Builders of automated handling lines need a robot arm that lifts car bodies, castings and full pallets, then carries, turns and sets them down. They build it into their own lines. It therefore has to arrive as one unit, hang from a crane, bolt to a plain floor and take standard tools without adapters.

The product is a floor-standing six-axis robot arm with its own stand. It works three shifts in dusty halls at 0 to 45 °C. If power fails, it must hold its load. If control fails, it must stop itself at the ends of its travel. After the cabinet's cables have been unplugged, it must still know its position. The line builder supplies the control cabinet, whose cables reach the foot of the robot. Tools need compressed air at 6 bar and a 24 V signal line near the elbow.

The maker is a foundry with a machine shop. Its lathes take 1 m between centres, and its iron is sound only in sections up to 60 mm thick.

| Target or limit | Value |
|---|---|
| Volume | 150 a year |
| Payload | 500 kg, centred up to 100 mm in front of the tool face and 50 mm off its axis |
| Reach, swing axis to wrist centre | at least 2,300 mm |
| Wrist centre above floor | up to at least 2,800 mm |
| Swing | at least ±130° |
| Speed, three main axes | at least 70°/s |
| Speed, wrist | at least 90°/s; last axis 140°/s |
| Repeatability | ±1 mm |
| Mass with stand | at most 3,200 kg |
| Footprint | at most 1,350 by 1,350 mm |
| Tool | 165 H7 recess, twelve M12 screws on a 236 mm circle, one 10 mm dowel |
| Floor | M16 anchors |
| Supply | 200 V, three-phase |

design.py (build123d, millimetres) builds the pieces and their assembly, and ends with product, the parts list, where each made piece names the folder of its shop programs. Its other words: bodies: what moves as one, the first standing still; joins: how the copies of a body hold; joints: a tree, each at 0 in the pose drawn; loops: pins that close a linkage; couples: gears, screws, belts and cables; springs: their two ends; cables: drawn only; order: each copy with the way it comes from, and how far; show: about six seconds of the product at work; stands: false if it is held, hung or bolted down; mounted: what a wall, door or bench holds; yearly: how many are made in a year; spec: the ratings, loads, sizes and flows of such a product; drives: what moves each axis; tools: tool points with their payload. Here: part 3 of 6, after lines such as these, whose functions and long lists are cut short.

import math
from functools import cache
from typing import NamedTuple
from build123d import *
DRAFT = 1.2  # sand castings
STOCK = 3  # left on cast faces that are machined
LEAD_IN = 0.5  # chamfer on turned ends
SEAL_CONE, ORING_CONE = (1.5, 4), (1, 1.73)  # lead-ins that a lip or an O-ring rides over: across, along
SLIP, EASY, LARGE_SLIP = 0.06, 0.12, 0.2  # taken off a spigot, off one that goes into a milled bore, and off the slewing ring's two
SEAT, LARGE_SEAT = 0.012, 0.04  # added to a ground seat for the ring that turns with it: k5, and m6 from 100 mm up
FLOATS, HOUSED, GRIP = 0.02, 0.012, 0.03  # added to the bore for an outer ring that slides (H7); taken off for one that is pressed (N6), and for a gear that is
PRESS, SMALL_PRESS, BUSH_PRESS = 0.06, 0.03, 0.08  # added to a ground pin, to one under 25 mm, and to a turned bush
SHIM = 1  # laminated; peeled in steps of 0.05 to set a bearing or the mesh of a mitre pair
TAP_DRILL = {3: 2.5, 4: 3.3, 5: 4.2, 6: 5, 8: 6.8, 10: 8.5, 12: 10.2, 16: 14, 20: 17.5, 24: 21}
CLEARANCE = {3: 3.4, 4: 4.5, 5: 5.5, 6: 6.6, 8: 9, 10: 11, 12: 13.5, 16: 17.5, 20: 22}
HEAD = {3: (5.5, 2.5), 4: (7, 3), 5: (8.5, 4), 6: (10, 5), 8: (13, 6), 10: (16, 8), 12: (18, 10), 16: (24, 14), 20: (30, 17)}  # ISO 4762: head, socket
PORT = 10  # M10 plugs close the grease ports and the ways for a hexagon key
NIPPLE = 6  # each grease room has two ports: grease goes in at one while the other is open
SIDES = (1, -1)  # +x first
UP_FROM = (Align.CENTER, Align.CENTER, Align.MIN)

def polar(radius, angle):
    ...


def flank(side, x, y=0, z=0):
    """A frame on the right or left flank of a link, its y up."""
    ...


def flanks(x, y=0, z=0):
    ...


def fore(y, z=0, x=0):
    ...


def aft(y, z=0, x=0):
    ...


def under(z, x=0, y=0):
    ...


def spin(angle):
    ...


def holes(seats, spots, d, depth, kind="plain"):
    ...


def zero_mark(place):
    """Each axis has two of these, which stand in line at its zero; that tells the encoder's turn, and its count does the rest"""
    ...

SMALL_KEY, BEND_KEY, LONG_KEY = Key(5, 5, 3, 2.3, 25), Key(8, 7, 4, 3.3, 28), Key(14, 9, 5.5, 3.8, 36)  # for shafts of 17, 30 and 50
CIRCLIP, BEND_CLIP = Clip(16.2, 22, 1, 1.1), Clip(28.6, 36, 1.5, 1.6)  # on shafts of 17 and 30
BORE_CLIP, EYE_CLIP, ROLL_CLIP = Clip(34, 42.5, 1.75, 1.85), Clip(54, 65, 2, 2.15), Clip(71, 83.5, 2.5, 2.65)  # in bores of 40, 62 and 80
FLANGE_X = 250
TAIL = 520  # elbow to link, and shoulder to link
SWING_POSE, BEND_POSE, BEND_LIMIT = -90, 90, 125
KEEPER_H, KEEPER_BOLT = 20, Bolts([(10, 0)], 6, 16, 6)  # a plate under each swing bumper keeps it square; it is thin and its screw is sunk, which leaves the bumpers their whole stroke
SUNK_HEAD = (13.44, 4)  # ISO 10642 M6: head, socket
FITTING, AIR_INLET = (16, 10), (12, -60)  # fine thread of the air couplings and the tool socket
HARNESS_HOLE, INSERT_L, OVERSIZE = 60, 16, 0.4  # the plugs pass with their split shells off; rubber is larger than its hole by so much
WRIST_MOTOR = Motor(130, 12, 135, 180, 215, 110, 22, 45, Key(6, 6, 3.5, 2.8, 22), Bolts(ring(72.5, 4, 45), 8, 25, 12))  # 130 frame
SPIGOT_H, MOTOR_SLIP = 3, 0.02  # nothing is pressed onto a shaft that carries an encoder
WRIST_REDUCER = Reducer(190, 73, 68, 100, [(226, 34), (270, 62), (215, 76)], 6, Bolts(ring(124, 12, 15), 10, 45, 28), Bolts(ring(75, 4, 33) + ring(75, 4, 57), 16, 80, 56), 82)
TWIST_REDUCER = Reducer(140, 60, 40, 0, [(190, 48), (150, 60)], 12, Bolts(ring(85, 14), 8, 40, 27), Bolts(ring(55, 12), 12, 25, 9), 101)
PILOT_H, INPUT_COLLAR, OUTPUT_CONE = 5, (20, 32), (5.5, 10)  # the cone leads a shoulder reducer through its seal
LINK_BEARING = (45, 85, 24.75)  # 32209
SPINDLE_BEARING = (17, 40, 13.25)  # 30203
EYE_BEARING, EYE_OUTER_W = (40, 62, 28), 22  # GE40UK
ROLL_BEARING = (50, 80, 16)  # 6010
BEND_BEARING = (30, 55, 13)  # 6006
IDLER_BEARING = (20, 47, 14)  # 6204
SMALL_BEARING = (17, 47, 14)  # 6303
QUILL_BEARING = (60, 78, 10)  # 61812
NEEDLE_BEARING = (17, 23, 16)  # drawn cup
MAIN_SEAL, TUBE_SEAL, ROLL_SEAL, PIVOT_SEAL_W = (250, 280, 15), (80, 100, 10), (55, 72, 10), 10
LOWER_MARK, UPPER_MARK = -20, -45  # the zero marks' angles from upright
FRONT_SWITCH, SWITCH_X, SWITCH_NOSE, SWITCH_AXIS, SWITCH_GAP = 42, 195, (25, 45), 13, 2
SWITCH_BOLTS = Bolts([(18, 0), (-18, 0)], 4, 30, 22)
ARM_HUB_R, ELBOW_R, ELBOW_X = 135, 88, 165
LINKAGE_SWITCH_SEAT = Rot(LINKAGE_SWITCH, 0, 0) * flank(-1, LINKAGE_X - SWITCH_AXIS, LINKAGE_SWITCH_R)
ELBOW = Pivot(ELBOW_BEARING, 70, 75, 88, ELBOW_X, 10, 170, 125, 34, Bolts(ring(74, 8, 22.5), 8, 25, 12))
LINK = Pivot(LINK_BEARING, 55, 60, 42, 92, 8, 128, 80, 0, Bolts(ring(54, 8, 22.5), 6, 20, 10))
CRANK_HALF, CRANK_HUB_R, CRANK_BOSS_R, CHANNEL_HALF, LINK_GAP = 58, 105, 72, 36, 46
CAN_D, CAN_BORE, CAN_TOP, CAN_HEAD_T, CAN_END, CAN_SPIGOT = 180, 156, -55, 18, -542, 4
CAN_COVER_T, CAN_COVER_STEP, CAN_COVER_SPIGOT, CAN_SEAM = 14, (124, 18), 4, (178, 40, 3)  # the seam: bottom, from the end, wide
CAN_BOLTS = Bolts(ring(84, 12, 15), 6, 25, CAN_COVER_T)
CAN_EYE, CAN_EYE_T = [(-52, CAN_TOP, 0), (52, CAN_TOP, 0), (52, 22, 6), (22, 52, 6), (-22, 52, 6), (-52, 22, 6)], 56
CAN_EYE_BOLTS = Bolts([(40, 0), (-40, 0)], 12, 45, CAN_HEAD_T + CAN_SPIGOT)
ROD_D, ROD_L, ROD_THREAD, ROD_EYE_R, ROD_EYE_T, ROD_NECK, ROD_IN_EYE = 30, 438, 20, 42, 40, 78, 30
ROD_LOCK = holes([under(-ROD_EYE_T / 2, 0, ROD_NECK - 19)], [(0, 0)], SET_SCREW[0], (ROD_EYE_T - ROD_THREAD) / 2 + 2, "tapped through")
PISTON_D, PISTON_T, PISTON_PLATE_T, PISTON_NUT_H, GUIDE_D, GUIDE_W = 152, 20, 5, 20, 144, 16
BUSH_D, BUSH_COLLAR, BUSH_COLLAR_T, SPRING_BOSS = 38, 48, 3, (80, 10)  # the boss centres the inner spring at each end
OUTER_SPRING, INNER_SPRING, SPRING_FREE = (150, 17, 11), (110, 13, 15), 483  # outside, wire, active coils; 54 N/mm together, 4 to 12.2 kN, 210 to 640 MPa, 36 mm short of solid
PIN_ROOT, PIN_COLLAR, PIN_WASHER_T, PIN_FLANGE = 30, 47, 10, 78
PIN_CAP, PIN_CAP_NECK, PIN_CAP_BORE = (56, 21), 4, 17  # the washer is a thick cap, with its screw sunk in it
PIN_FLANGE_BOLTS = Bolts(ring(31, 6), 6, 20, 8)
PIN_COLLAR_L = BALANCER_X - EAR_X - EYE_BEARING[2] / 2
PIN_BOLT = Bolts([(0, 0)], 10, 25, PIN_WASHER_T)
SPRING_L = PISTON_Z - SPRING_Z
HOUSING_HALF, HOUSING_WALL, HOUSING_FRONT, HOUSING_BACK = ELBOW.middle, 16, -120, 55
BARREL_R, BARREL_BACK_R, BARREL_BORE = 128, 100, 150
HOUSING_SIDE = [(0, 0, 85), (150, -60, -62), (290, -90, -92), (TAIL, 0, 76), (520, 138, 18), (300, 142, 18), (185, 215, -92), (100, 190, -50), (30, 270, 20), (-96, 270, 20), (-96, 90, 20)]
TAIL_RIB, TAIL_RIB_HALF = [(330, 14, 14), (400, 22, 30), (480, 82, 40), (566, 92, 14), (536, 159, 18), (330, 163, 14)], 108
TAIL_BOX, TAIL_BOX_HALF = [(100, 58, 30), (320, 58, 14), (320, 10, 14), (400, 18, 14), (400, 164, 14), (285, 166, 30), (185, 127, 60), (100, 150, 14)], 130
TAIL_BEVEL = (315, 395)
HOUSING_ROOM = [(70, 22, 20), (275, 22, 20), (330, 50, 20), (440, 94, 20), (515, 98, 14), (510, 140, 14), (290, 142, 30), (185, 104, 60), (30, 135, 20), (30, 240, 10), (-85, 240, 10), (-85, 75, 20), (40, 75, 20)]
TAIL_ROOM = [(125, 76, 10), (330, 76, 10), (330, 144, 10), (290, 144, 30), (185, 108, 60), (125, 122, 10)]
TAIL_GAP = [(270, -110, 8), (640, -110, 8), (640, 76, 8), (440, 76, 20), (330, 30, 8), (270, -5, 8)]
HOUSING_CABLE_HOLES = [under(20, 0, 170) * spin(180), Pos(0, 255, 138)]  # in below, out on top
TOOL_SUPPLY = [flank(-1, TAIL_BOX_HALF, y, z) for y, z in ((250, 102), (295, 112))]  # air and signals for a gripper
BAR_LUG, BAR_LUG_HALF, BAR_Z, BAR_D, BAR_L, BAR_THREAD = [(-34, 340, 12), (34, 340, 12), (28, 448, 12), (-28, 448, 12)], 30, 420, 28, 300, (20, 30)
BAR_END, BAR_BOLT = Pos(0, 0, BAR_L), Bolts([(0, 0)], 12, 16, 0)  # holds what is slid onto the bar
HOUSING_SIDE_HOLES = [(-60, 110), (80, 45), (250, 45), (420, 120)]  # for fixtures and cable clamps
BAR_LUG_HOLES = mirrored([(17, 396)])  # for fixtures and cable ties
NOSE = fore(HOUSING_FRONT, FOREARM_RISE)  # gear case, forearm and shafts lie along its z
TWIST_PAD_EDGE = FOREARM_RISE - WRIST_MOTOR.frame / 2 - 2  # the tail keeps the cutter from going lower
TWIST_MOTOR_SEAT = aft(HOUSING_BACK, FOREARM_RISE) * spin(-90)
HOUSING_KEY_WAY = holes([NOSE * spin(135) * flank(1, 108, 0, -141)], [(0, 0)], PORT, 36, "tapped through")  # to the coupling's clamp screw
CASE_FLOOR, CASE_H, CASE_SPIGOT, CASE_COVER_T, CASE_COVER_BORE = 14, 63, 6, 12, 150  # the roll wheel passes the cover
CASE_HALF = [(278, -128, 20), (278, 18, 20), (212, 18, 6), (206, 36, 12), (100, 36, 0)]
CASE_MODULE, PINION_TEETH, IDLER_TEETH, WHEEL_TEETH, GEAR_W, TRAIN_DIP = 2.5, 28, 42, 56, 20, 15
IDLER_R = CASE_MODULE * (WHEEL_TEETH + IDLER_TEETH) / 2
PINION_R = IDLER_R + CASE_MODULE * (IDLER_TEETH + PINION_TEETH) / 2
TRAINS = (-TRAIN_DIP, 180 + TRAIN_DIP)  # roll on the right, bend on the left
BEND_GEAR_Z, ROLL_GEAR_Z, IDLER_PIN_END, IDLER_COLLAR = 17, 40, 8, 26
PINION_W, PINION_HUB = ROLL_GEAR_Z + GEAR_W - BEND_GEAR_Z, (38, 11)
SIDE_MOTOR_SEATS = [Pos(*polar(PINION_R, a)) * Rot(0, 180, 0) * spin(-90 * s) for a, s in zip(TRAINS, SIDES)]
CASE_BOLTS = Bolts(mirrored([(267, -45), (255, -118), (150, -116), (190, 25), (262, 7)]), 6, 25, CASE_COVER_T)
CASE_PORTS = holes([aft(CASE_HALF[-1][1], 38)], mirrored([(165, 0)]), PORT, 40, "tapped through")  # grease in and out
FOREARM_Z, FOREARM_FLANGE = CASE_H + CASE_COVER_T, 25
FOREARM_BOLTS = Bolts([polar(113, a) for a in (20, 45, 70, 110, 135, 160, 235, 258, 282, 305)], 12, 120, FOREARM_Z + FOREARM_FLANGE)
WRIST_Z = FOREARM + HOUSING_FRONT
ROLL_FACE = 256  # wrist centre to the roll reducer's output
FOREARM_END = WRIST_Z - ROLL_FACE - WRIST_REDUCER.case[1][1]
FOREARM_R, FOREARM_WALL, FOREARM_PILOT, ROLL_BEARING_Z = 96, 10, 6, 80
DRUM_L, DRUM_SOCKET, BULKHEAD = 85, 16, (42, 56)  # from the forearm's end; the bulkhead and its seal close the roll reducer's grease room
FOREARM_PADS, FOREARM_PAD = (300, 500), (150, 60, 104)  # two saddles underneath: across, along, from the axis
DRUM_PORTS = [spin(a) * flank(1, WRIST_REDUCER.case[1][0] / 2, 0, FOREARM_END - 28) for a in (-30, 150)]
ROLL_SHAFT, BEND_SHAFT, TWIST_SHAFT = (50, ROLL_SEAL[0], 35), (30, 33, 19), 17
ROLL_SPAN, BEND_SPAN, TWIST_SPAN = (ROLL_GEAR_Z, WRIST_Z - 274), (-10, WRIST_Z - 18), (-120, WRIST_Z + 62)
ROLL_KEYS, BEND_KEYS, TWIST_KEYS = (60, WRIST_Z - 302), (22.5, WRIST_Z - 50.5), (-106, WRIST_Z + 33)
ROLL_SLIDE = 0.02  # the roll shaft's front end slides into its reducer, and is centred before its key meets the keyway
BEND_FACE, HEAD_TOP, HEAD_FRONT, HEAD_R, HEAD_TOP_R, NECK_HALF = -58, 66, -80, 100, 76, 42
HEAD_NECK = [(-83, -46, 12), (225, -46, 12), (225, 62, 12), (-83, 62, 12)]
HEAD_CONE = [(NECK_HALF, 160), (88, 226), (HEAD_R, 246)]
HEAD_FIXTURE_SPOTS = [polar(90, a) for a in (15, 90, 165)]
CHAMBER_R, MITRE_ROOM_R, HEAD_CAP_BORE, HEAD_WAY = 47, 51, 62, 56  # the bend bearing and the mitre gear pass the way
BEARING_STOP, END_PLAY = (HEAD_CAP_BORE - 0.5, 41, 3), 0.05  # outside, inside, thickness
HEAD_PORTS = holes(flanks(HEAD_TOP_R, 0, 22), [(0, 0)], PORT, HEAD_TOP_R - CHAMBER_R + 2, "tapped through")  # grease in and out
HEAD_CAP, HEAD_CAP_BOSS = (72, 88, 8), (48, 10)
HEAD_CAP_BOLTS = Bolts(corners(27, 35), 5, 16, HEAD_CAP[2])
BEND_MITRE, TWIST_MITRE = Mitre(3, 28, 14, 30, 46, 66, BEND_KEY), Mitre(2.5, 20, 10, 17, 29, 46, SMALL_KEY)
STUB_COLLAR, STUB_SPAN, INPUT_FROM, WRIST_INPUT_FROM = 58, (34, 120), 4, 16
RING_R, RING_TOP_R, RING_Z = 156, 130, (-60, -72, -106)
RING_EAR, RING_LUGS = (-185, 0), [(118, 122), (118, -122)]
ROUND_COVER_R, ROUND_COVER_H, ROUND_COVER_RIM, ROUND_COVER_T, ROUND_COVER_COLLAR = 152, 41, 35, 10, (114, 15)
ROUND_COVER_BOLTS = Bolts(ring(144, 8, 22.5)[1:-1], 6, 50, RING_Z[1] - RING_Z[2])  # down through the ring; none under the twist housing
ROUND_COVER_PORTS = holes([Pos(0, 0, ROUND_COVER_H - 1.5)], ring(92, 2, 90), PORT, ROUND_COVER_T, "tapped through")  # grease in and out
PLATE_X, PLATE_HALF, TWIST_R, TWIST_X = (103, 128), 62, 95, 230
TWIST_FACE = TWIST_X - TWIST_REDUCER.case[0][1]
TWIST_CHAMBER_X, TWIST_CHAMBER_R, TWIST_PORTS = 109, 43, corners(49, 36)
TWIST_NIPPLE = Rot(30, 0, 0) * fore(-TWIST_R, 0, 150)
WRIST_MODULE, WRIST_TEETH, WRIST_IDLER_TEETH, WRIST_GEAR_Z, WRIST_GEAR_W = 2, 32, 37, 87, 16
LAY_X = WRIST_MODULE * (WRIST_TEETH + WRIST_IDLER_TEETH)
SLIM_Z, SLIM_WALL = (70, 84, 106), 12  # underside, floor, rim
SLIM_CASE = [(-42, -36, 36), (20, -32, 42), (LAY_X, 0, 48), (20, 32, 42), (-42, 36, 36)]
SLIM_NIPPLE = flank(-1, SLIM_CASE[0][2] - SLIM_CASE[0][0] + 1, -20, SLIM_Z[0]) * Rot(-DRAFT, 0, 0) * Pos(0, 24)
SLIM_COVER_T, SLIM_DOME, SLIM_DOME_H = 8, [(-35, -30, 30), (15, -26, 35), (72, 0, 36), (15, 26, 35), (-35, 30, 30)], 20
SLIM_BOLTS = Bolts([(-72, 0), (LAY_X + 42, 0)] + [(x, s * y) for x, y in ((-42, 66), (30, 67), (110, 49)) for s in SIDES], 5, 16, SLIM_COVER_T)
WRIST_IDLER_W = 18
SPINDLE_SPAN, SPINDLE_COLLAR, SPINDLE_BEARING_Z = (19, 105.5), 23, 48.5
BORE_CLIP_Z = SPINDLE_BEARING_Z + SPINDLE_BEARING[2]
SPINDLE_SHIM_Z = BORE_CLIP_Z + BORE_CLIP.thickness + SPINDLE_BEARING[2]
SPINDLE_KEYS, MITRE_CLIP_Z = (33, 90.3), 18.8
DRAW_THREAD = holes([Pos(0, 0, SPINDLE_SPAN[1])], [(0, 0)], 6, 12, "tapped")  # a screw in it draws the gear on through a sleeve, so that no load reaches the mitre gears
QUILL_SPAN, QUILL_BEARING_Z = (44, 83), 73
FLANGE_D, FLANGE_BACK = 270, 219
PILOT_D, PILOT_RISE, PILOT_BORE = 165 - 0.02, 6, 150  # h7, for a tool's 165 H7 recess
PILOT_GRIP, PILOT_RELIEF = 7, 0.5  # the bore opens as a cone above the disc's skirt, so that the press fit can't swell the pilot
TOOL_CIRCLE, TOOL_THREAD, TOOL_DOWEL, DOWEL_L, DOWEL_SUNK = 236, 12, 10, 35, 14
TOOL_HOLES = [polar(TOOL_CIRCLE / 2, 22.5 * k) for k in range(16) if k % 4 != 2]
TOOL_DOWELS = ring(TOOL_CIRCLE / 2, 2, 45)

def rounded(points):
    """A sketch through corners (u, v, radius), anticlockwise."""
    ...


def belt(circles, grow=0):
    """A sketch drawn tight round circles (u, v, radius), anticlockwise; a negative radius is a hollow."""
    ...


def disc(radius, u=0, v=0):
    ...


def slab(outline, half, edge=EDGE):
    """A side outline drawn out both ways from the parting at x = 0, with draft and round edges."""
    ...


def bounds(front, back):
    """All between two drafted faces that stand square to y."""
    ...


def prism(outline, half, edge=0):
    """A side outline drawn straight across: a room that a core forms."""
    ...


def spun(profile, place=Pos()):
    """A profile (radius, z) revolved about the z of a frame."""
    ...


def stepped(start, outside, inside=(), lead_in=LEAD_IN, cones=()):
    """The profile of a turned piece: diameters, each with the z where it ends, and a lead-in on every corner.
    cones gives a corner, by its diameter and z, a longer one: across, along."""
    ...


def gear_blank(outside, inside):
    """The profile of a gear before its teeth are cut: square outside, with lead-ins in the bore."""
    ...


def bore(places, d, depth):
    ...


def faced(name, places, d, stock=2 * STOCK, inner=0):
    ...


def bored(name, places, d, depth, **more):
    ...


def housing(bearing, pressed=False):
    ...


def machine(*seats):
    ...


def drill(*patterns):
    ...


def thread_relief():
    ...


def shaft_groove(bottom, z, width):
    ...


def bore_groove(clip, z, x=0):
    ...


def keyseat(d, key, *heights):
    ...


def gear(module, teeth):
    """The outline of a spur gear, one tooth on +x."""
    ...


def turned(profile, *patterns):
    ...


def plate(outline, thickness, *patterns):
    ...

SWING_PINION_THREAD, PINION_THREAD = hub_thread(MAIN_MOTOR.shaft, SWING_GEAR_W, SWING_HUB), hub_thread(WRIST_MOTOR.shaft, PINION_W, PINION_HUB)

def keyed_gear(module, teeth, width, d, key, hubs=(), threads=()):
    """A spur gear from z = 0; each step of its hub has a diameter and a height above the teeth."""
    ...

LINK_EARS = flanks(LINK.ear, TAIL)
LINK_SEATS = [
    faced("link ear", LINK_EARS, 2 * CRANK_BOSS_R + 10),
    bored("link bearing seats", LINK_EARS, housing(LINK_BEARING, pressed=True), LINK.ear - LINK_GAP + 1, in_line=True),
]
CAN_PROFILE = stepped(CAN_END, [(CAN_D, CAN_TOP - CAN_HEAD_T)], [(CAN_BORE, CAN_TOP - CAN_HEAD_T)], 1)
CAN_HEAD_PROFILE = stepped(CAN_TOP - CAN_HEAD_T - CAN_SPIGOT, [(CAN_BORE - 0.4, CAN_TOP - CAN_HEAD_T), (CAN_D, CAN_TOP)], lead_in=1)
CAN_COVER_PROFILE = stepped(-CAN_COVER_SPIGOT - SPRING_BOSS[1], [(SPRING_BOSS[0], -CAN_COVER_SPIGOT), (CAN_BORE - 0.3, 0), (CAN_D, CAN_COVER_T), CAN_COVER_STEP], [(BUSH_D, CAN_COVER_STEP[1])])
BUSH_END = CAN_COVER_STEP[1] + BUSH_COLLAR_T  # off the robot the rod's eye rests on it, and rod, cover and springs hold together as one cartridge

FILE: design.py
BUSH_PROFILE = stepped(-CAN_COVER_SPIGOT - SPRING_BOSS[1], [(BUSH_D + BUSH_PRESS, CAN_COVER_STEP[1]), (BUSH_COLLAR, BUSH_END)], [(ROD_D + 0.15, BUSH_END)])
ROD_TOP = ROD_L + PISTON_T + PISTON_PLATE_T + PISTON_NUT_H + 2
ROD_PROFILE = stepped(-ROD_IN_EYE, [(ROD_THREAD, 0), (ROD_D, ROD_L), (ROD_THREAD, ROD_TOP)], lead_in=1.5)
PISTON_PROFILE = stepped(-SPRING_BOSS[1], [(SPRING_BOSS[0], 0), (PISTON_D, PISTON_T - GUIDE_W), (GUIDE_D, PISTON_T)], [(ROD_D + 2, 0), (ROD_THREAD + 0.5, PISTON_T)])
GUIDE_PROFILE = stepped(0, [(CAN_BORE - 1, GUIDE_W - 0.2)], [(GUIDE_D + 0.2, GUIDE_W - 0.2)])  # with room to swell when warm
PIN_END = PIN_COLLAR_L + EYE_BEARING[2]
BALANCER_PIN_PROFILE = stepped(-PIN_ROOT, [(EYE_BEARING[0] - FLOATS, 0), (PIN_FLANGE, PIN_FLANGE_BOLTS.grip), (PIN_COLLAR, PIN_COLLAR_L), (EYE_BEARING[0], PIN_END)], lead_in=1)
PIN_WASHER_PROFILE = stepped(0, [(PIN_COLLAR, PIN_CAP_NECK), PIN_CAP], [(CLEARANCE[PIN_BOLT.size], PIN_WASHER_T), (PIN_CAP_BORE, PIN_CAP[1])])
CAN_THREADS, CAN_HEAD_HOLES = CAN_BOLTS.tapped(under(CAN_END)), CAN_EYE_BOLTS.clear(under(CAN_TOP))
BALANCER_PIN_HOLES = [PIN_BOLT.tapped(Pos(0, 0, PIN_END)), PIN_FLANGE_BOLTS.clear()]
CAN_EYE_HOLES = CAN_EYE_BOLTS.tapped(fore(CAN_TOP))
ROD_EYE_HOLE = holes([aft(ROD_NECK)], [(0, 0)], ROD_THREAD, ROD_IN_EYE + 4, "tapped")
ROD_EYE = [(0, 0, ROD_EYE_R), (20, ROD_NECK - 5, 5), (-20, ROD_NECK - 5, 5)]


def make_can():
    with BuildPart() as part:
        add(turned(CAN_PROFILE, CAN_THREADS))
        shaft_groove(CAN_SEAM[0], CAN_END + CAN_SEAM[1], CAN_SEAM[2])
    return part.part


def make_can_head():
    return turned(CAN_HEAD_PROFILE, CAN_HEAD_HOLES)


def make_can_cover():
    return turned(CAN_COVER_PROFILE, CAN_BOLTS.clear())


def eye_seats(thickness):
    top = [Pos(0, 0, thickness / 2)]
    return [bored("way for the pin", top, EYE_BEARING[1] - 6, thickness + 1), bored("bearing seat", top, housing(EYE_BEARING, pressed=True), (thickness + EYE_OUTER_W) / 2)]


def eye(outline, thickness, *patterns):
    """Holds a spherical plain bearing between a lip on its inner side and a circlip."""
    with BuildPart() as part:
        extrude(outline, thickness / 2, both=True)
        machine(*eye_seats(thickness))
        bore_groove(EYE_CLIP, EYE_OUTER_W / 2)
        drill(*patterns)
    return part.part


def make_can_eye():
    return eye(rounded(CAN_EYE), CAN_EYE_T, CAN_EYE_HOLES)


def make_rod_eye():
    return eye(belt(ROD_EYE), ROD_EYE_T, ROD_EYE_HOLE, ROD_LOCK)


def make_rod_bush():
    return turned(BUSH_PROFILE)


def make_rod():
    with BuildPart() as part:
        add(turned(ROD_PROFILE))
        thread_relief()
    return part.part


def make_piston():
    return turned(PISTON_PROFILE)


def make_piston_plate():
    """Shuts the guide ring into its groove."""
    return plate(disc(PISTON_D / 2), PISTON_PLATE_T, holes([Pos(0, 0, PISTON_PLATE_T)], [(0, 0)], ROD_THREAD + 1, PISTON_PLATE_T))


def make_guide_ring():
    return turned(GUIDE_PROFILE)


def spring(outer, wire, _coils):
    """The two of a can are wound opposite ways, ground at the ends and shot-peened"""
    return turned(stepped(0, [(outer, SPRING_L)], [(outer - 2 * wire, SPRING_L)], 0))


def make_outer_spring():
    return spring(*OUTER_SPRING)


def make_inner_spring():
    return spring(*INNER_SPRING)


def make_balancer_pin():
    return turned(BALANCER_PIN_PROFILE, *BALANCER_PIN_HOLES)


def make_pin_washer():
    return turned(PIN_WASHER_PROFILE)


# ================================================================ elbow housing, gear case and forearm
ELBOW_BOSSES = flanks(HOUSING_HALF)
BAR_SEAT = flank(1, BAR_LUG_HALF, 0, BAR_Z)
HOUSING_FIXTURE_HOLES = [holes([flank(s, TAIL_BOX_HALF)], [(s * y, z) for y, z in HOUSING_SIDE_HOLES], 9, TAIL_BOX_HALF - 60) for s in SIDES]
LUG_HOLES = holes([fore(BAR_LUG[0][0] - 2)], BAR_LUG_HOLES, 9, 2 * BAR_LUG[1][0] + 4)
HOUSING_SEATS = [
    faced("elbow boss", ELBOW_BOSSES, 150),
    bored("elbow pin seat", ELBOW_BOSSES, ELBOW.pin, HOUSING_HALF - 30, in_line=True),
    faced("switch seat", [LINKAGE_SWITCH_SEAT], 72),
    LINK_SEATS[0]._replace(d=LINK.cap + 6), LINK_SEATS[1],
    faced("gear case face", [NOSE], 2 * BARREL_R + 6, 10),
    bored("gear case seat", [NOSE], BARREL_BORE, CASE_SPIGOT + 2),
    bored("twist motor seat", [TWIST_MOTOR_SEAT], WRIST_MOTOR.spigot, SPIGOT_H + 3),
]

HOUSING_HOLES = [
    LINK.bolts.tapped(*LINK_EARS),
    FOREARM_BOLTS.tapped(NOSE),
    WRIST_MOTOR.bolts.tapped(TWIST_MOTOR_SEAT),
    holes([BAR_SEAT], [(0, 0)], BAR_THREAD[0], BAR_THREAD[1] + 6, "tapped"),
    HOUSING_KEY_WAY,
    SWITCH_BOLTS.tapped(LINKAGE_SWITCH_SEAT),
    holes(TOOL_SUPPLY, [(0, 0)], FITTING[0], HOUSING_WALL + 5, "tapped fine"),
]
HOUSING_MARK = zero_mark(Rot(UPPER_MARK, 0, 0) * flank(-1, HOUSING_HALF - 2, 0, ELBOW_R + 10))


@cache
def housing_rough():
    length = HOUSING_BACK - HOUSING_FRONT + STOCK
    with BuildPart() as box:
        add(slab(rounded(TAIL_BOX), TAIL_BOX_HALF, 6))
        with BuildSketch():
            for s in SIDES:
                Polygon(*[(s * TAIL_BOX_HALF, TAIL_BEVEL[0]), (s * 150, 420), (s * (TAIL_RIB_HALF - 8), 420)][::s], align=None)
        extrude(amount=200, mode=Mode.SUBTRACT)
    with BuildPart() as part:
        add(spun([(0, -length - 3), (BARREL_BACK_R - 3, -length - 3), (BARREL_BACK_R, 4 - length), (BARREL_R, -50), (BARREL_R, STOCK), (0, STOCK)], NOSE))
        add(bounds(HOUSING_FRONT - 20, HOUSING_BACK + STOCK + 2), mode=Mode.INTERSECT)
        add(slab(belt(HOUSING_SIDE), HOUSING_HALF - 2))
        add(slab(disc(72), HOUSING_HALF + STOCK, 0))
        add(slab(disc(LINK.cap / 2 + 2, TAIL), LINK.ear + STOCK, 0))
        add(slab(rounded(TAIL_RIB), TAIL_RIB_HALF, 6))
        add(box.part)
        add(slab(rounded(BAR_LUG), BAR_LUG_HALF, 6))
        with BuildSketch(LINKAGE_SWITCH_SEAT * Pos(0, 0, STOCK)):
            RectangleRounded(2 * SWITCH_NOSE[0] + 8, 32, 8)
        extrude(amount=LINKAGE_SWITCH_SEAT.position.X - STOCK, taper=-DRAFT)
    return part.part


@cache
def housing_core():
    length = HOUSING_BACK - HOUSING_FRONT
    with BuildPart() as part:
        add(prism(rounded(HOUSING_ROOM), HOUSING_HALF - 2 - HOUSING_WALL, 8))
        add(prism(rounded(TAIL_ROOM), TAIL_BOX_HALF - HOUSING_WALL - 4, 8))
        add(prism(rounded(TAIL_GAP), LINK_GAP))
        add(prism(disc(LINK_BEARING[1] / 2 - STOCK, TAIL), LINK.ear + 20))
        add(prism(disc(ELBOW.pin / 2 - STOCK), HOUSING_HALF + 20))
        add(prism(disc(ELBOW.pin / 2 + 18), 40, 8))
        spigot, mouth = WRIST_MOTOR.spigot / 2 - STOCK, BARREL_BORE / 2 - STOCK
        add(spun([(0, -length - 20), (spigot, -length - 20), (spigot, 24 - length), (BARREL_BACK_R - 14, 34 - length), (BARREL_R - 26, -55), (mouth, -36), (mouth, 20), (0, 20)], NOSE))
        with Locations(*[place * Pos(0, 0, INSERT_L) for place in HOUSING_CABLE_HOLES]):
            Cylinder(HARNESS_HOLE / 2, 80)
    return part.part


def make_elbow_housing():
    with BuildPart() as part:
        add(housing_rough())
        add(housing_core(), mode=Mode.SUBTRACT)
        with Locations((0, HOUSING_BACK, TWIST_PAD_EDGE)):
            Box(2 * BARREL_BACK_R + 4, 2 * STOCK, 2 * BARREL_BACK_R - 30, align=(Align.CENTER, Align.MIN, Align.MIN), mode=Mode.SUBTRACT)
        machine(*HOUSING_SEATS)
        drill(*HOUSING_FIXTURE_HOLES, LUG_HOLES, *HOUSING_HOLES, HOUSING_MARK)
    return part.part


BAR_PROFILE = stepped(-BAR_THREAD[1], [(BAR_THREAD[0], 0), (BAR_D, BAR_L)], lead_in=1.5)


def make_cable_bar():
    with BuildPart() as part:
        add(turned(BAR_PROFILE, BAR_BOLT.tapped(BAR_END)))
        thread_relief()
    return part.part


IDLER_SPOTS = [polar(IDLER_R, a) for a in TRAINS]
PINION_SPOTS = [polar(PINION_R, a) for a in TRAINS]
CASE_ROOM_R = [CASE_MODULE * (teeth + 2) / 2 + 5 for teeth in (WHEEL_TEETH, IDLER_TEETH)]
GEAR_CASE_SEATS = [
    faced("idler pin faces", [Pos(*spot, CASE_FLOOR) for spot in IDLER_SPOTS], IDLER_COLLAR + 10),
    bored("bend bearing seat", [under(-CASE_SPIGOT)], housing(BEND_BEARING), CASE_FLOOR + CASE_SPIGOT + 1),  # this bearing floats
    bored("mouth of the bearing seat", [Pos(0, 0, CASE_FLOOR)], housing(BEND_BEARING), 2),
    bored("idler pin seats", [Pos(*spot, CASE_FLOOR) for spot in IDLER_SPOTS], IDLER_BEARING[0] - SMALL_PRESS, IDLER_PIN_END + 1),
    bored("motor seats", SIDE_MOTOR_SEATS, WRIST_MOTOR.spigot, SPIGOT_H + 1),
    bored("pinion ways", SIDE_MOTOR_SEATS, WRIST_MOTOR.spigot - 20, CASE_FLOOR + 1),
]
GEAR_CASE_HOLES = [
    holes([Pos(0, 0, CASE_H)], FOREARM_BOLTS.spots, CLEARANCE[12], CASE_H),
    CASE_BOLTS.tapped(Pos(0, 0, CASE_H)),
    holes(SIDE_MOTOR_SEATS, WRIST_MOTOR.bolts.spots, WRIST_MOTOR.bolts.size, CASE_FLOOR + 3, "tapped"),
    CASE_PORTS,
]


def case_outline():
    with BuildSketch() as sketch:
        add(rounded(CASE_HALF + [(-x, y, r) for x, y, r in CASE_HALF[::-1]]))
        Circle(BARREL_R - 1)
        fillet([v for v in sketch.vertices() if abs(v.Y - CASE_HALF[-1][1]) < 0.1 and abs(v.X) < BARREL_R], 8)
    return sketch.sketch


@cache
def gear_case_rough():
    with BuildPart() as part:
        extrude(Plane.XY.offset(CASE_H + STOCK) * case_outline(), -(CASE_H + 2 * STOCK), taper=DRAFT)
        with Locations(under(-STOCK)):
            Cone(BARREL_BORE / 2 + STOCK, BARREL_BORE / 2 + STOCK - 1, CASE_SPIGOT, align=UP_FROM)
        with BuildSketch(Plane.XY.offset(CASE_FLOOR)):
            Circle(CASE_ROOM_R[0])
            with Locations(*IDLER_SPOTS):
                Circle(CASE_ROOM_R[1])
            with Locations(*PINION_SPOTS):
                Circle(WRIST_MOTOR.spigot / 2 - 6)
        extrude(amount=CASE_H, taper=-DRAFT, mode=Mode.SUBTRACT)
        with Locations(*[(*spot, CASE_FLOOR) for spot in IDLER_SPOTS]):
            Cylinder(IDLER_COLLAR / 2 + 3, STOCK, align=UP_FROM)
    return part.part


def make_gear_case():
    with BuildPart() as part:
        add(gear_case_rough())
        split(bisect_by=Plane.XY.offset(CASE_H), keep=Keep.BOTTOM)
        split(bisect_by=Plane.XY)
        with Locations(under(0)):
            Cylinder((BARREL_BORE - EASY) / 2, CASE_SPIGOT, align=UP_FROM)
        machine(*GEAR_CASE_SEATS)
        drill(*GEAR_CASE_HOLES)
    return part.part


GEAR_COVER_SEATS = [bored("forearm seat", [under(0)], CASE_COVER_BORE, CASE_COVER_T + 0.5), bored("idler pin seats", [under(0, *spot) for spot in IDLER_SPOTS], IDLER_BEARING[0] + FLOATS, IDLER_PIN_END + 1)]
GEAR_COVER_HOLES = [holes([Pos(0, 0, CASE_COVER_T)], FOREARM_BOLTS.spots, CLEARANCE[12], CASE_COVER_T), CASE_BOLTS.clear()]


def make_gear_cover():
    with BuildPart() as part:
        extrude(case_outline(), CASE_COVER_T)
        machine(*GEAR_COVER_SEATS)
        drill(*GEAR_COVER_HOLES)
    return part.part


def make_motor_pinion():
    return keyed_gear(CASE_MODULE, PINION_TEETH, PINION_W, WRIST_MOTOR.shaft, WRIST_MOTOR.key, [PINION_HUB], [PINION_THREAD])


def idler_bore(width, bearing):
    return [(bearing[1] - 4, (width - bearing[2]) / 2), (housing(bearing, pressed=True), width)]


def idler(module, teeth, width, bearing):
    """A gear on one ball bearing, which sits against a lip."""
    with BuildPart() as part:
        extrude(gear(module, teeth), width)
        add(spun(gear_blank([(module * (teeth + 3), width)], idler_bore(width, bearing))), mode=Mode.INTERSECT)
    return part.part


def make_idler():
    return idler(CASE_MODULE, IDLER_TEETH, GEAR_W, IDLER_BEARING)


IDLER_SHOULDER = BEND_GEAR_Z + (GEAR_W + IDLER_BEARING[2]) / 2
IDLER_PIN_PROFILE = stepped(CASE_FLOOR - IDLER_PIN_END, [(IDLER_BEARING[0], IDLER_SHOULDER), (IDLER_COLLAR, CASE_H), (IDLER_BEARING[0], CASE_H + IDLER_PIN_END)])

IDLER_SPACER_PROFILE = stepped(CASE_FLOOR + 0.3, [(IDLER_COLLAR, IDLER_SHOULDER - IDLER_BEARING[2])], [(IDLER_BEARING[0] + 0.2, IDLER_SHOULDER - IDLER_BEARING[2])], 0.3)


def make_idler_pin():
    return turned(IDLER_PIN_PROFILE)


def make_idler_spacer():
    """Keeps the idler's bearing against the pin's collar."""
    return turned(IDLER_SPACER_PROFILE)


REAR_BEARING_Z = -CASE_SPIGOT
# Each wheel's hub is thick over its keyway, and ends in a nose that bears on its bearing's inner ring only
ROLL_HUBS = [(72, 16), (57, ROLL_BEARING_Z - ROLL_GEAR_Z - GEAR_W)]
BEND_HUBS = [(48, 9), (36, BEND_GEAR_Z - REAR_BEARING_Z - BEND_BEARING[2])]


def make_roll_wheel():
    return keyed_gear(CASE_MODULE, WHEEL_TEETH, GEAR_W, ROLL_SHAFT[0] - GRIP, LONG_KEY, ROLL_HUBS)


def make_bend_wheel():
    return keyed_gear(CASE_MODULE, WHEEL_TEETH, GEAR_W, BEND_SHAFT[0] - GRIP, BEND_KEY, BEND_HUBS)


ROLL_SHOULDER, FRONT_BEARING_Z = FOREARM_END - 20, WRIST_Z - BEND_MITRE.back - BEND_BEARING[2]
ROLL_SHAFT_PROFILE = stepped(
    ROLL_SPAN[0], [(ROLL_SHAFT[0] + SEAT, ROLL_BEARING_Z + ROLL_BEARING[2]), (ROLL_SHAFT[1], ROLL_SHOULDER), (ROLL_SHAFT[0] - ROLL_SLIDE, ROLL_SPAN[1])], [(ROLL_SHAFT[2], ROLL_SPAN[1])],
    cones={(ROLL_SHAFT[1], ROLL_SHOULDER): SEAL_CONE, (ROLL_SHAFT[0] - ROLL_SLIDE, ROLL_SPAN[1]): SEAL_CONE})
# Three needle bearings carry the twist shaft in the bend shaft, one at each end and one behind its joint. The two shafts whirl together at 4000 rpm, 1.5 times the twist's 2700
NEEDLE_SEAT, NEEDLE_DEPTH = NEEDLE_BEARING[1], NEEDLE_BEARING[2] + 1
BEND_JOINT_Z, BEND_SPIGOT = 560, (26, 40)  # the lathe takes a metre, so the bend shaft's front half is a piece of its own, shrunk in and good for 300 N m
MIDDLE_NEEDLE_Z = BEND_JOINT_Z - BEND_SPIGOT[1] - 1
BEND_SHAFT_PROFILE = stepped(BEND_SPAN[0], [(BEND_SHAFT[0] + SEAT, BEND_GEAR_Z + GEAR_W), (BEND_SHAFT[1], BEND_JOINT_Z)],
                             [(NEEDLE_SEAT, BEND_SPAN[0] + NEEDLE_DEPTH), (BEND_SHAFT[2], MIDDLE_NEEDLE_Z - NEEDLE_DEPTH), (NEEDLE_SEAT, MIDDLE_NEEDLE_Z), (BEND_SPIGOT[0], BEND_JOINT_Z)])
BEND_END_PROFILE = stepped(BEND_JOINT_Z - BEND_SPIGOT[1], [(BEND_SPIGOT[0] + PRESS, BEND_JOINT_Z), (BEND_SHAFT[1], FRONT_BEARING_Z), (BEND_SHAFT[0] + SEAT, BEND_SPAN[1])],
                           [(BEND_SHAFT[2], BEND_SPAN[1] - NEEDLE_DEPTH), (NEEDLE_SEAT, BEND_SPAN[1])])
TWIST_SHAFT_PROFILE = stepped(TWIST_SPAN[0], [(TWIST_SHAFT + SEAT, TWIST_SPAN[1])], cones={(TWIST_SHAFT + SEAT, z): (0.4, 1.5) for z in TWIST_SPAN})
BEND_CLIP_Z = REAR_BEARING_Z - BEND_CLIP.groove


def make_roll_shaft():
    with BuildPart() as part:
        add(turned(ROLL_SHAFT_PROFILE))
        keyseat(ROLL_SHAFT[0], LONG_KEY, *ROLL_KEYS)
    return part.part


def make_bend_shaft():
    with BuildPart() as part:
        add(turned(BEND_SHAFT_PROFILE))
        shaft_groove(BEND_CLIP.inside, BEND_CLIP_Z, BEND_CLIP.groove)
        keyseat(BEND_SHAFT[0], BEND_KEY, BEND_KEYS[0])
    return part.part


def make_bend_shaft_end():
    with BuildPart() as part:
        add(turned(BEND_END_PROFILE))
        keyseat(BEND_SHAFT[0], BEND_KEY, BEND_KEYS[1])
    return part.part


def make_twist_shaft():
    with BuildPart() as part:
        add(turned(TWIST_SHAFT_PROFILE))
        shaft_groove(CIRCLIP.inside, WRIST_Z + MITRE_CLIP_Z, CIRCLIP.groove)
        keyseat(TWIST_SHAFT, SMALL_KEY, *TWIST_KEYS)
    return part.part


ROLL_CLIP_Z = ROLL_BEARING_Z - ROLL_CLIP.groove
FOREARM_HOLES = [
    holes([under(FOREARM_Z)], [(x, -y) for x, y in FOREARM_BOLTS.spots], CLEARANCE[12], FOREARM_FLANGE),
    WRIST_REDUCER.case_bolts.tapped(Pos(0, 0, FOREARM_END)),
    *[holes([port], [(0, 0)], d, 32, "tapped through") for port, d in zip(DRUM_PORTS, (NIPPLE, PORT))],
    zero_mark(aft(WRIST_REDUCER.case[1][0] / 2, FOREARM_END - 5)),
]


def forearm_outside(stock=0):
    """The tube with its root flange and its drum, as corners with their radii; stock lies on every turned diameter."""
    root, drum, pilot = FOREARM_Z + FOREARM_FLANGE, WRIST_REDUCER.case[1][0] / 2, (CASE_COVER_BORE - EASY) / 2 + stock
    start, shoulder = FOREARM_Z - FOREARM_PILOT, FOREARM_END - DRUM_L
    turned_corners = [(pilot, start)] if stock else [(pilot - LEAD_IN, start), (pilot, start + LEAD_IN)]
    turned_corners += [(pilot, FOREARM_Z), (BARREL_R + stock, FOREARM_Z), (BARREL_R + stock, root), (FOREARM_R + 5, root), (FOREARM_R + 5, root + 4)]
    return [(*p, 0) for p in turned_corners] + [(FOREARM_R, root + 12, 10), (FOREARM_R, shoulder - 14, 20), (drum, shoulder, 22), (drum, FOREARM_END, 0)]


def forearm_inside(stock=0):
    """From the drum back to the root: the reducer's socket, the bulkhead's seal seat, the tube, the roll bearing's seat."""
    root, inner, start = FOREARM_Z + FOREARM_FLANGE, FOREARM_R - FOREARM_WALL, FOREARM_Z - FOREARM_PILOT
    socket, seal, race = (d / 2 - stock for d in (WRIST_REDUCER.case[2][0], ROLL_SEAL[1], housing(ROLL_BEARING)))
    front, back, race_end = FOREARM_END - BULKHEAD[0], FOREARM_END - BULKHEAD[1], ROLL_BEARING_Z + ROLL_BEARING[2] - stock
    (across, along), lead_in, room = ((0, 0), 0, socket - 4 + stock) if stock else (ORING_CONE, LEAD_IN, socket - 4)
    corners_and_radii = [
        (socket + across, FOREARM_END, 0), (socket, FOREARM_END - along, 0), (socket, FOREARM_END - DRUM_SOCKET + stock, 0), (room, FOREARM_END - DRUM_SOCKET + stock, 0),
        (room, front, 10), (seal + lead_in, front, 0), (seal, front - lead_in, 0), (seal, back, 0), (inner + 30, back, 6), (inner + 30, back - 16, 6), (inner, back - 28, 20),
        (inner, root + 4, 10), (ROLL_SEAL[1] / 2 - STOCK - 1, root + 4, 0), (ROLL_SEAL[1] / 2 - STOCK - 1, race_end, 0), (race, race_end, 0), (race, start + lead_in, 0), (race + lead_in, start, 0)]
    return list(dict.fromkeys(corners_and_radii))


def forearm_pads():
    across, along, low = FOREARM_PAD
    with BuildPart() as part:
        with BuildSketch(Plane.XZ.offset(FOREARM_R / 2)):
            with Locations(*[(0, z) for z in FOREARM_PADS]):
                RectangleRounded(across, along, 10)
        extrude(amount=low - FOREARM_R / 2, taper=3)
        fillet(part.faces().group_by(Axis.Y)[0].edges(), 6)
        Cylinder(FOREARM_R - 2, FOREARM_END, align=UP_FROM, mode=Mode.SUBTRACT)
    return part.part


def make_forearm():
    with BuildPart() as part:
        with BuildSketch(Plane.XZ):
            add(rounded(forearm_outside() + forearm_inside()))
        revolve(axis=Axis.Z)
        add(forearm_pads())
        bore_groove(ROLL_CLIP, ROLL_CLIP_Z)
        drill(*FOREARM_HOLES)
    return part.part


# ================================================================ wrist
ROLL_SEAT, BEND_SEAT, HEAD_CAP_SEAT = aft(ROLL_FACE), under(BEND_FACE), fore(HEAD_FRONT)
CAP_REACH = -HEAD_FRONT - TWIST_MITRE.back - SHIM
HEAD_SEATS = [
    faced("reducer face", [ROLL_SEAT, BEND_SEAT], 2 * HEAD_R + 6),
    bored("reducer pilot", [ROLL_SEAT], WRIST_REDUCER.pilot, PILOT_H + 1, in_line=True),
    bored("reducer pilot and room for the mitre gear", [BEND_SEAT], WRIST_REDUCER.pilot, 34, in_line=True),
    faced("quill face", [Pos(0, 0, HEAD_TOP)], 2 * HEAD_TOP_R),
    bored("quill seat", [Pos(0, 0, HEAD_TOP)], QUILL_BEARING[0], 36, in_line=True),
    faced("cap face", [HEAD_CAP_SEAT], 150, 30),
    bored("cap seat", [HEAD_CAP_SEAT], HEAD_CAP_BORE, CAP_REACH + BEARING_STOP[2] + END_PLAY, in_line=True),
    bored("way behind the bearing stop", [HEAD_CAP_SEAT], HEAD_WAY, 60),
    bored("bend bearing seat", [fore(50)], housing(BEND_BEARING, pressed=True), BEND_MITRE.back + BEND_BEARING[2] - 50, in_line=True),
]
HEAD_FIXTURE_HOLES = holes([ROLL_SEAT * Pos(0, 0, 2 * STOCK)], HEAD_FIXTURE_SPOTS, 9, 48)
HEAD_HOLES = [WRIST_REDUCER.out_bolts.tapped(ROLL_SEAT, BEND_SEAT), HEAD_CAP_BOLTS.tapped(HEAD_CAP_SEAT), HEAD_PORTS,
              zero_mark(flank(-1, HEAD_R, ROLL_FACE - 5)), zero_mark(flank(-1, HEAD_R, 0, BEND_FACE + 6))]


@cache
def head_rough():
    foot, end, top = BEND_FACE - STOCK, ROLL_FACE + STOCK, HEAD_TOP + STOCK
    with BuildPart() as part:
        add(spun([(0, foot), (HEAD_R, foot), (HEAD_R, BEND_FACE + 14), (HEAD_TOP_R, 10), (HEAD_TOP_R - 14, top), (0, top)]))
        add(bounds(HEAD_FRONT - STOCK - 1, ROLL_FACE), mode=Mode.INTERSECT)
        add(slab(rounded(HEAD_NECK), NECK_HALF, 8))
        add(spun([(0, HEAD_CONE[0][1] - 10), (NECK_HALF - 6, HEAD_CONE[0][1] - 8), *HEAD_CONE[1:], (HEAD_R, end), (0, end)], aft(0)))
    return part.part


@cache
def head_core():
    race = BEND_BEARING[1] / 2 - STOCK
    with BuildPart() as part:
        add(spun([(0, BEND_FACE - 20), (CHAMBER_R, BEND_FACE - 20), (CHAMBER_R, 22), (QUILL_BEARING[0] / 2 - STOCK, 42), (QUILL_BEARING[0] / 2 - STOCK, HEAD_TOP + 20), (0, HEAD_TOP + 20)]))
        add(spun([(0, HEAD_FRONT - 20), (HEAD_WAY / 2 - STOCK, HEAD_FRONT - 20), (HEAD_WAY / 2 - STOCK, -30), (CHAMBER_R - 1, -8), (MITRE_ROOM_R, 28), (MITRE_ROOM_R, 48), (race + 5, 66), (race, 68), (race, 82), (22, 84),
                  (22, 175), (CHAMBER_R, 225), (CHAMBER_R, ROLL_FACE + 20), (0, ROLL_FACE + 20)], aft(0)))
    return part.part


def make_wrist_head():
    with BuildPart() as part:
        add(head_rough())
        add(head_core(), mode=Mode.SUBTRACT)
        machine(*HEAD_SEATS)
        drill(HEAD_FIXTURE_HOLES, *HEAD_HOLES)
    return part.part


CAP_TOP = HEAD_CAP[2] + HEAD_CAP_BOSS[1]
HEAD_CAP_PROFILE = stepped(-CAP_REACH, [(HEAD_CAP_BORE - SLIP, 0), (math.ceil(math.hypot(*HEAD_CAP[:2])), HEAD_CAP[2]), (HEAD_CAP_BOSS[0], CAP_TOP)],
                           [(housing(SMALL_BEARING), SMALL_BEARING[2] - CAP_REACH), (SMALL_BEARING[1] - 6, SMALL_BEARING[2] + 4 - CAP_REACH), (0, CAP_TOP)])


def head_cap_outline():
    with BuildSketch() as sketch:
        RectangleRounded(*HEAD_CAP[:2], 9)
    return sketch.sketch


def make_head_cap():
    """Closes the head and carries the twist shaft's front bearing."""
    with BuildPart() as part:
        add(turned(HEAD_CAP_PROFILE))
        extrude(head_cap_outline(), 2 * CAP_REACH, both=True, mode=Mode.INTERSECT)
        drill(HEAD_CAP_BOLTS.clear())
    return part.part


def bearing_stop_outline():
    return disc(BEARING_STOP[0] / 2) - disc(BEARING_STOP[1] / 2)


def make_bearing_stop():
    """Lies on a step behind the cap, and keeps the outer ring of the twist shaft's bearing in it"""
    return plate(bearing_stop_outline(), BEARING_STOP[2])


QUILL_PROFILE = stepped(QUILL_SPAN[0], [(QUILL_BEARING[0] + SMALL_PRESS, HEAD_TOP), (QUILL_BEARING[0] + 5, QUILL_BEARING_Z), (QUILL_BEARING[0] + SEAT, QUILL_SPAN[1])],
                        [(housing(SPINDLE_BEARING, pressed=True), QUILL_SPAN[1])])
SPINDLE_PROFILE = stepped(SPINDLE_SPAN[0], [(SPINDLE_BEARING[0] + SEAT, TWIST_MITRE.back), (SPINDLE_COLLAR, SPINDLE_BEARING_Z), (SPINDLE_BEARING[0] + SEAT, SPINDLE_SPAN[1])])
CIRCLIP_Z = WRIST_GEAR_Z + WRIST_GEAR_W
STUB_PROFILE = stepped(STUB_SPAN[0], [(BEND_MITRE.bore + SEAT, BEND_MITRE.back + SHIM), (STUB_COLLAR, WRIST_INPUT_FROM - BEND_FACE), (ROLL_SHAFT[0] + SMALL_PRESS, STUB_SPAN[1])])
STUB_KEYS = [(BEND_MITRE.bore, BEND_KEY, 50.5), (ROLL_SHAFT[0], LONG_KEY, 96)]

WRIST_IDLER_Z = WRIST_GEAR_Z + (WRIST_GEAR_W - SMALL_BEARING[2]) / 2
WRIST_PIN_PROFILE = stepped(SLIM_Z[1] - 10, [(SMALL_BEARING[0] + SMALL_PRESS, SLIM_Z[1]), (SPINDLE_COLLAR, WRIST_IDLER_Z), (SMALL_BEARING[0], SLIM_Z[2] - 1)])
PIN_CLIP_Z = WRIST_IDLER_Z + SMALL_BEARING[2]
WRIST_HUBS = [(28, WRIST_GEAR_Z - SPINDLE_SHIM_Z - SHIM)]


def make_quill():
    """The bend axis' support trunnion; the twist drive runs through it"""
    with BuildPart() as part:
        add(turned(QUILL_PROFILE))
        bore_groove(BORE_CLIP, BORE_CLIP_Z)
    return part.part


def make_spindle():
    with BuildPart() as part:
        add(turned(SPINDLE_PROFILE))
        shaft_groove(CIRCLIP.inside, CIRCLIP_Z, CIRCLIP.groove)
        keyseat(SPINDLE_BEARING[0], SMALL_KEY, *SPINDLE_KEYS)
        drill(DRAW_THREAD)
    return part.part


def make_bend_stub():
    with BuildPart() as part:
        add(turned(STUB_PROFILE))
        for d, key, z in STUB_KEYS:
            keyseat(d, key, z)
    return part.part


def make_wrist_gear():
    return keyed_gear(WRIST_MODULE, WRIST_TEETH, WRIST_GEAR_W, SPINDLE_BEARING[0], SMALL_KEY, WRIST_HUBS)


def make_wrist_idler():
    return idler(WRIST_MODULE, WRIST_IDLER_TEETH, WRIST_IDLER_W, SMALL_BEARING)


def make_wrist_pin():
    with BuildPart() as part:
        add(turned(WRIST_PIN_PROFILE))
        shaft_groove(CIRCLIP.inside, PIN_CLIP_Z, CIRCLIP.groove)
    return part.part


TWIST_SEAT, BEND_CASE_SEAT, ROUND_COVER_SEAT, SLIM_SEAT = flank(1, TWIST_FACE), under(BEND_FACE - WRIST_REDUCER.case[0][1]), under(RING_Z[2]), Pos(0, 0, SLIM_Z[2])
BEND_FIXTURE_HOLES = [
    holes([under(RING_Z[2] + 12)], [RING_EAR, *RING_LUGS], 9, 24),
    holes([flank(1, TWIST_FACE - 15)], TWIST_PORTS, PORT, TWIST_FACE - 15 - PLATE_X[0], "tapped through"),
]
BEND_SEATS = [
    faced("round cover face", [ROUND_COVER_SEAT], 2 * RING_R + 4),
    faced("bend reducer face", [BEND_CASE_SEAT], WRIST_REDUCER.case[1][0] + 4, 20),
    bored("bend reducer seat", [BEND_CASE_SEAT], WRIST_REDUCER.case[0][0], 29),
    bored("quill bearing seat", [Pos(0, 0, SLIM_Z[1])], housing(QUILL_BEARING), SLIM_Z[1] - SLIM_Z[0] + 1),
    bored("lay spindle seat", [Pos(LAY_X, 0, SLIM_Z[1])], housing(SPINDLE_BEARING, pressed=True), 49),
    bored("idler pin seat", [Pos(LAY_X / 2, 0, SLIM_Z[1])], SMALL_BEARING[0], 11),
    faced("twist reducer face", [TWIST_SEAT], 2 * TWIST_R + 4),
    bored("twist reducer seat", [TWIST_SEAT], TWIST_REDUCER.case[1][0], 13, mouth=ORING_CONE),
    faced("floor behind the mitre gear", [flank(1, TWIST_CHAMBER_X)], 66),
]
BEND_HOLES = [
    WRIST_REDUCER.case_bolts.tapped(BEND_CASE_SEAT),
    ROUND_COVER_BOLTS.clear(Pos(0, 0, RING_Z[2])),
    TWIST_REDUCER.case_bolts.tapped(TWIST_SEAT),
    SLIM_BOLTS.tapped(SLIM_SEAT),
    holes([TWIST_NIPPLE], [(0, 0)], TAP_DRILL[NIPPLE] - 1, TWIST_R - TWIST_CHAMBER_R + 1),
    holes([TWIST_NIPPLE], [(0, 0)], NIPPLE, 8, "tapped"),
    holes([SLIM_NIPPLE], [(0, 0)], NIPPLE, SLIM_WALL + 2, "tapped through"),
    zero_mark(spin(BEND_POSE) * Pos(-RING_TOP_R + 14, 0, RING_Z[0])),
    zero_mark(Pos(TWIST_FACE - 5, 0) * aft(TWIST_R, 0)),
]


@cache
def bend_body_rough():
    """The fork: reducer ring below, gear trough above, twist housing between them."""
    (top, step, low), floor = RING_Z, TWIST_CHAMBER_X + STOCK
    with BuildPart() as part:
        add(spun([(0, low - STOCK), (RING_R, low - STOCK), (RING_R + 1, step - 3), (RING_R - 2, step), (RING_TOP_R + 3, step), (RING_TOP_R, top), (0, top)]))
        for spot in (RING_EAR, *RING_LUGS):
            inward = Vector(*spot) * 0.75
            extrude(Plane.XY.offset(low + 12) * belt([(*spot, 15), (inward.X, inward.Y, 30)]), 18, taper=-DRAFT)
        with BuildSketch(Plane.XY.offset(step - 8)):
            Polygon((PLATE_X[0], -PLATE_HALF), (PLATE_X[1], -TWIST_R - 2), (PLATE_X[1] + 12, -TWIST_R - 2), (PLATE_X[1] + 12, TWIST_R + 2), (PLATE_X[1], TWIST_R + 2), (PLATE_X[0], PLATE_HALF), align=None)
        extrude(amount=SLIM_Z[1] + 10 - step + 8)
        with Locations(flank(1, PLATE_X[1])):
            Cylinder(TWIST_R, TWIST_FACE + STOCK - PLATE_X[1], align=UP_FROM)
        extrude(Plane.XY.offset(SLIM_Z[0]) * belt(SLIM_CASE, 1), SLIM_Z[2] + STOCK - SLIM_Z[0], taper=DRAFT)
        extrude(Plane.XY.offset(SLIM_Z[1]) * belt(SLIM_CASE, -SLIM_WALL), 30, taper=-DRAFT, mode=Mode.SUBTRACT)
        bore([Pos(0, 0, SLIM_Z[1])], QUILL_BEARING[1] - 2 * STOCK, 20)
        add(spun([(0, low - 10), (134, low - 10), (134, BEND_CASE_SEAT.position.Z - STOCK), (110, BEND_CASE_SEAT.position.Z - STOCK), (110, top), (0, top)]), mode=Mode.SUBTRACT)
        add(spun([(0, floor), (TWIST_CHAMBER_R - 8, floor), (TWIST_CHAMBER_R, floor + 3), (TWIST_CHAMBER_R, TWIST_FACE - 15), (72, TWIST_FACE - 15), (72, TWIST_FACE + 10), (0, TWIST_FACE + 10)], flank(1, 0)), mode=Mode.SUBTRACT)
    return part.part


def make_bend_body():
    with BuildPart() as part:
        add(bend_body_rough())
        split(bisect_by=Plane(SLIM_SEAT), keep=Keep.BOTTOM)
        machine(*BEND_SEATS)
        bore_groove(BORE_CLIP, BORE_CLIP_Z, LAY_X)
        drill(*BEND_FIXTURE_HOLES, *BEND_HOLES)
    return part.part


SLIM_PLUG = Pos(LAY_X, 0, SLIM_COVER_T)
SLIM_COVER_HOLES = [SLIM_BOLTS.clear(), holes([SLIM_PLUG], [(0, 0)], NIPPLE, SLIM_COVER_T, "tapped through")]


@cache
def slim_cover_rough():
    with BuildPart() as part:
        extrude(Plane.XY.offset(-STOCK) * belt(SLIM_CASE), SLIM_COVER_T + STOCK, taper=2 * DRAFT)
        extrude(Plane.XY.offset(SLIM_COVER_T) * belt(SLIM_DOME), SLIM_DOME_H, taper=12)
        fillet(part.faces().sort_by(Axis.Z)[-1].edges(), 12)
        extrude(Plane.XY.offset(-STOCK) * belt(SLIM_DOME, -6), SLIM_DOME_H + STOCK, taper=15, mode=Mode.SUBTRACT)
    return part.part


def make_slim_cover():
    with BuildPart() as part:
        add(slim_cover_rough())
        split(bisect_by=Plane.XY)
        drill(*SLIM_COVER_HOLES)
    return part.part


ROUND_COVER_HOLES = [ROUND_COVER_BOLTS.tapped(under(0)), ROUND_COVER_PORTS]
ROUND_COVER_BORE = bored("seat for the reducer's O-ring", [under(ROUND_COVER_COLLAR[1])], WRIST_REDUCER.case[2][0], 13.5, mouth=ORING_CONE)


def round_cover_profile(stock=0):
    r, h, rim = ROUND_COVER_R, ROUND_COVER_H, ROUND_COVER_RIM
    (collar, lip), cored, ceiling = ROUND_COVER_COLLAR, ROUND_COVER_BORE.d / 2 - STOCK, h - 1.5 - ROUND_COVER_T
    return [(137, -stock), (r, -stock), (r - 1, rim), (137, rim), (130, h), (104, h), (102, h - 1.5), (0, h - 1.5),
            (0, ceiling), (cored, ceiling), (cored, lip), (collar, lip), (collar + 0.5, ceiling), (132, ceiling), (136, ceiling - 5)]


def make_round_cover():
    with BuildPart() as part:
        add(spun(round_cover_profile(STOCK)))
        split(bisect_by=Plane.XY)
        machine(ROUND_COVER_BORE)
        drill(*ROUND_COVER_HOLES)
    return part.part


FLANGE_T = FLANGE_X - TWIST_X
FLANGE_FLOOR, PILOT_TOP = TWIST_REDUCER.out_bolts.grip, FLANGE_T + PILOT_RISE
FLANGE_PROFILE = stepped(FLANGE_BACK - TWIST_X, [(FLANGE_D, FLANGE_T), (PILOT_D, PILOT_TOP)],
                         [(TWIST_REDUCER.carrier, 0), (40, FLANGE_FLOOR), (PILOT_BORE, PILOT_TOP)], cones={(PILOT_BORE, PILOT_TOP): (PILOT_RELIEF, PILOT_TOP - FLANGE_FLOOR - PILOT_GRIP)})
PILOT_PROFILE = stepped(FLANGE_FLOOR, [(PILOT_BORE + PRESS, PILOT_TOP)], [(PILOT_BORE - 10, PILOT_TOP - 4), (0, PILOT_TOP)])
PULLER_THREAD = holes([Pos(0, 0, PILOT_TOP)], [(0, 0)], 5, 4, "tapped through")
FLANGE_HOLES = [
    holes([Pos(0, 0, FLANGE_T)], TOOL_HOLES, TOOL_THREAD, FLANGE_X - FLANGE_BACK, "tapped through"),
    holes([Pos(0, 0, FLANGE_T)], TOOL_DOWELS, TOOL_DOWEL, DOWEL_SUNK, "reamed"),
    TWIST_REDUCER.out_bolts.clear(),
    zero_mark(flank(1, FLANGE_D / 2, 0, FLANGE_BACK - TWIST_X + 5)),
]


def make_tool_flange():
    """The pilot that centres the tool is turned on it."""
    return turned(FLANGE_PROFILE, *FLANGE_HOLES)


def make_pilot_disc():
    """Closes the pilot over the flange's screws."""
    return turned(PILOT_PROFILE, PULLER_THREAD)


# ================================================================ bought parts
def sleeve(outside, inside, start, end, lead_in=0.3):
    return turned(stepped(start, [(outside, end)], [(inside, end)], lead_in))


@cache
def socket_screw(size, length, head=True):
    """ISO 4762, or without a head ISO 4026."""
    across, socket = HEAD[size] if head else (size, size / 2)
    top = size if head else 0
    with BuildPart() as part:
        add(turned(stepped(-length, [(size, 0), (across, top)][:1 + head], lead_in=size / 20)))
        with BuildSketch(Plane.XY.offset(top)):
            RegularPolygon(socket / 2, 6, major_radius=False)
        extrude(amount=-0.5 * size, mode=Mode.SUBTRACT)
    return part.part


@cache
def keeper_screw():
    """ISO 10642"""
    r, length, (across, socket) = KEEPER_BOLT.size / 2, KEEPER_BOLT.length, SUNK_HEAD
    with BuildPart() as part:
        add(turned([(0, -length), (r - LEAD_IN, -length), (r, LEAD_IN - length), (r, r - across / 2), (across / 2, 0), (0, 0)]))
        with BuildSketch():
            RegularPolygon(socket / 2, 6, major_radius=False)
        extrude(amount=-0.6 * socket, mode=Mode.SUBTRACT)
    return part.part


@cache
def nut(size, across, height):
    with BuildPart() as part:
        with BuildSketch():
            RegularPolygon(across / 2, 6, major_radius=False)
            Circle(size / 2, mode=Mode.SUBTRACT)
        extrude(amount=height)
    return part.part


@cache
def parallel_key(key):
    """Lies in the seat of a shaft whose face is at x = 0."""
    with BuildPart() as part:
        with BuildSketch(Plane.YZ.offset(-key.sunk)):
            SlotOverall(key.length, key.width, rotation=90)
        extrude(amount=key.height)
    return part.part


def race_d(bearing):
    return bearing[0] + 0.32 * (bearing[1] - bearing[0])
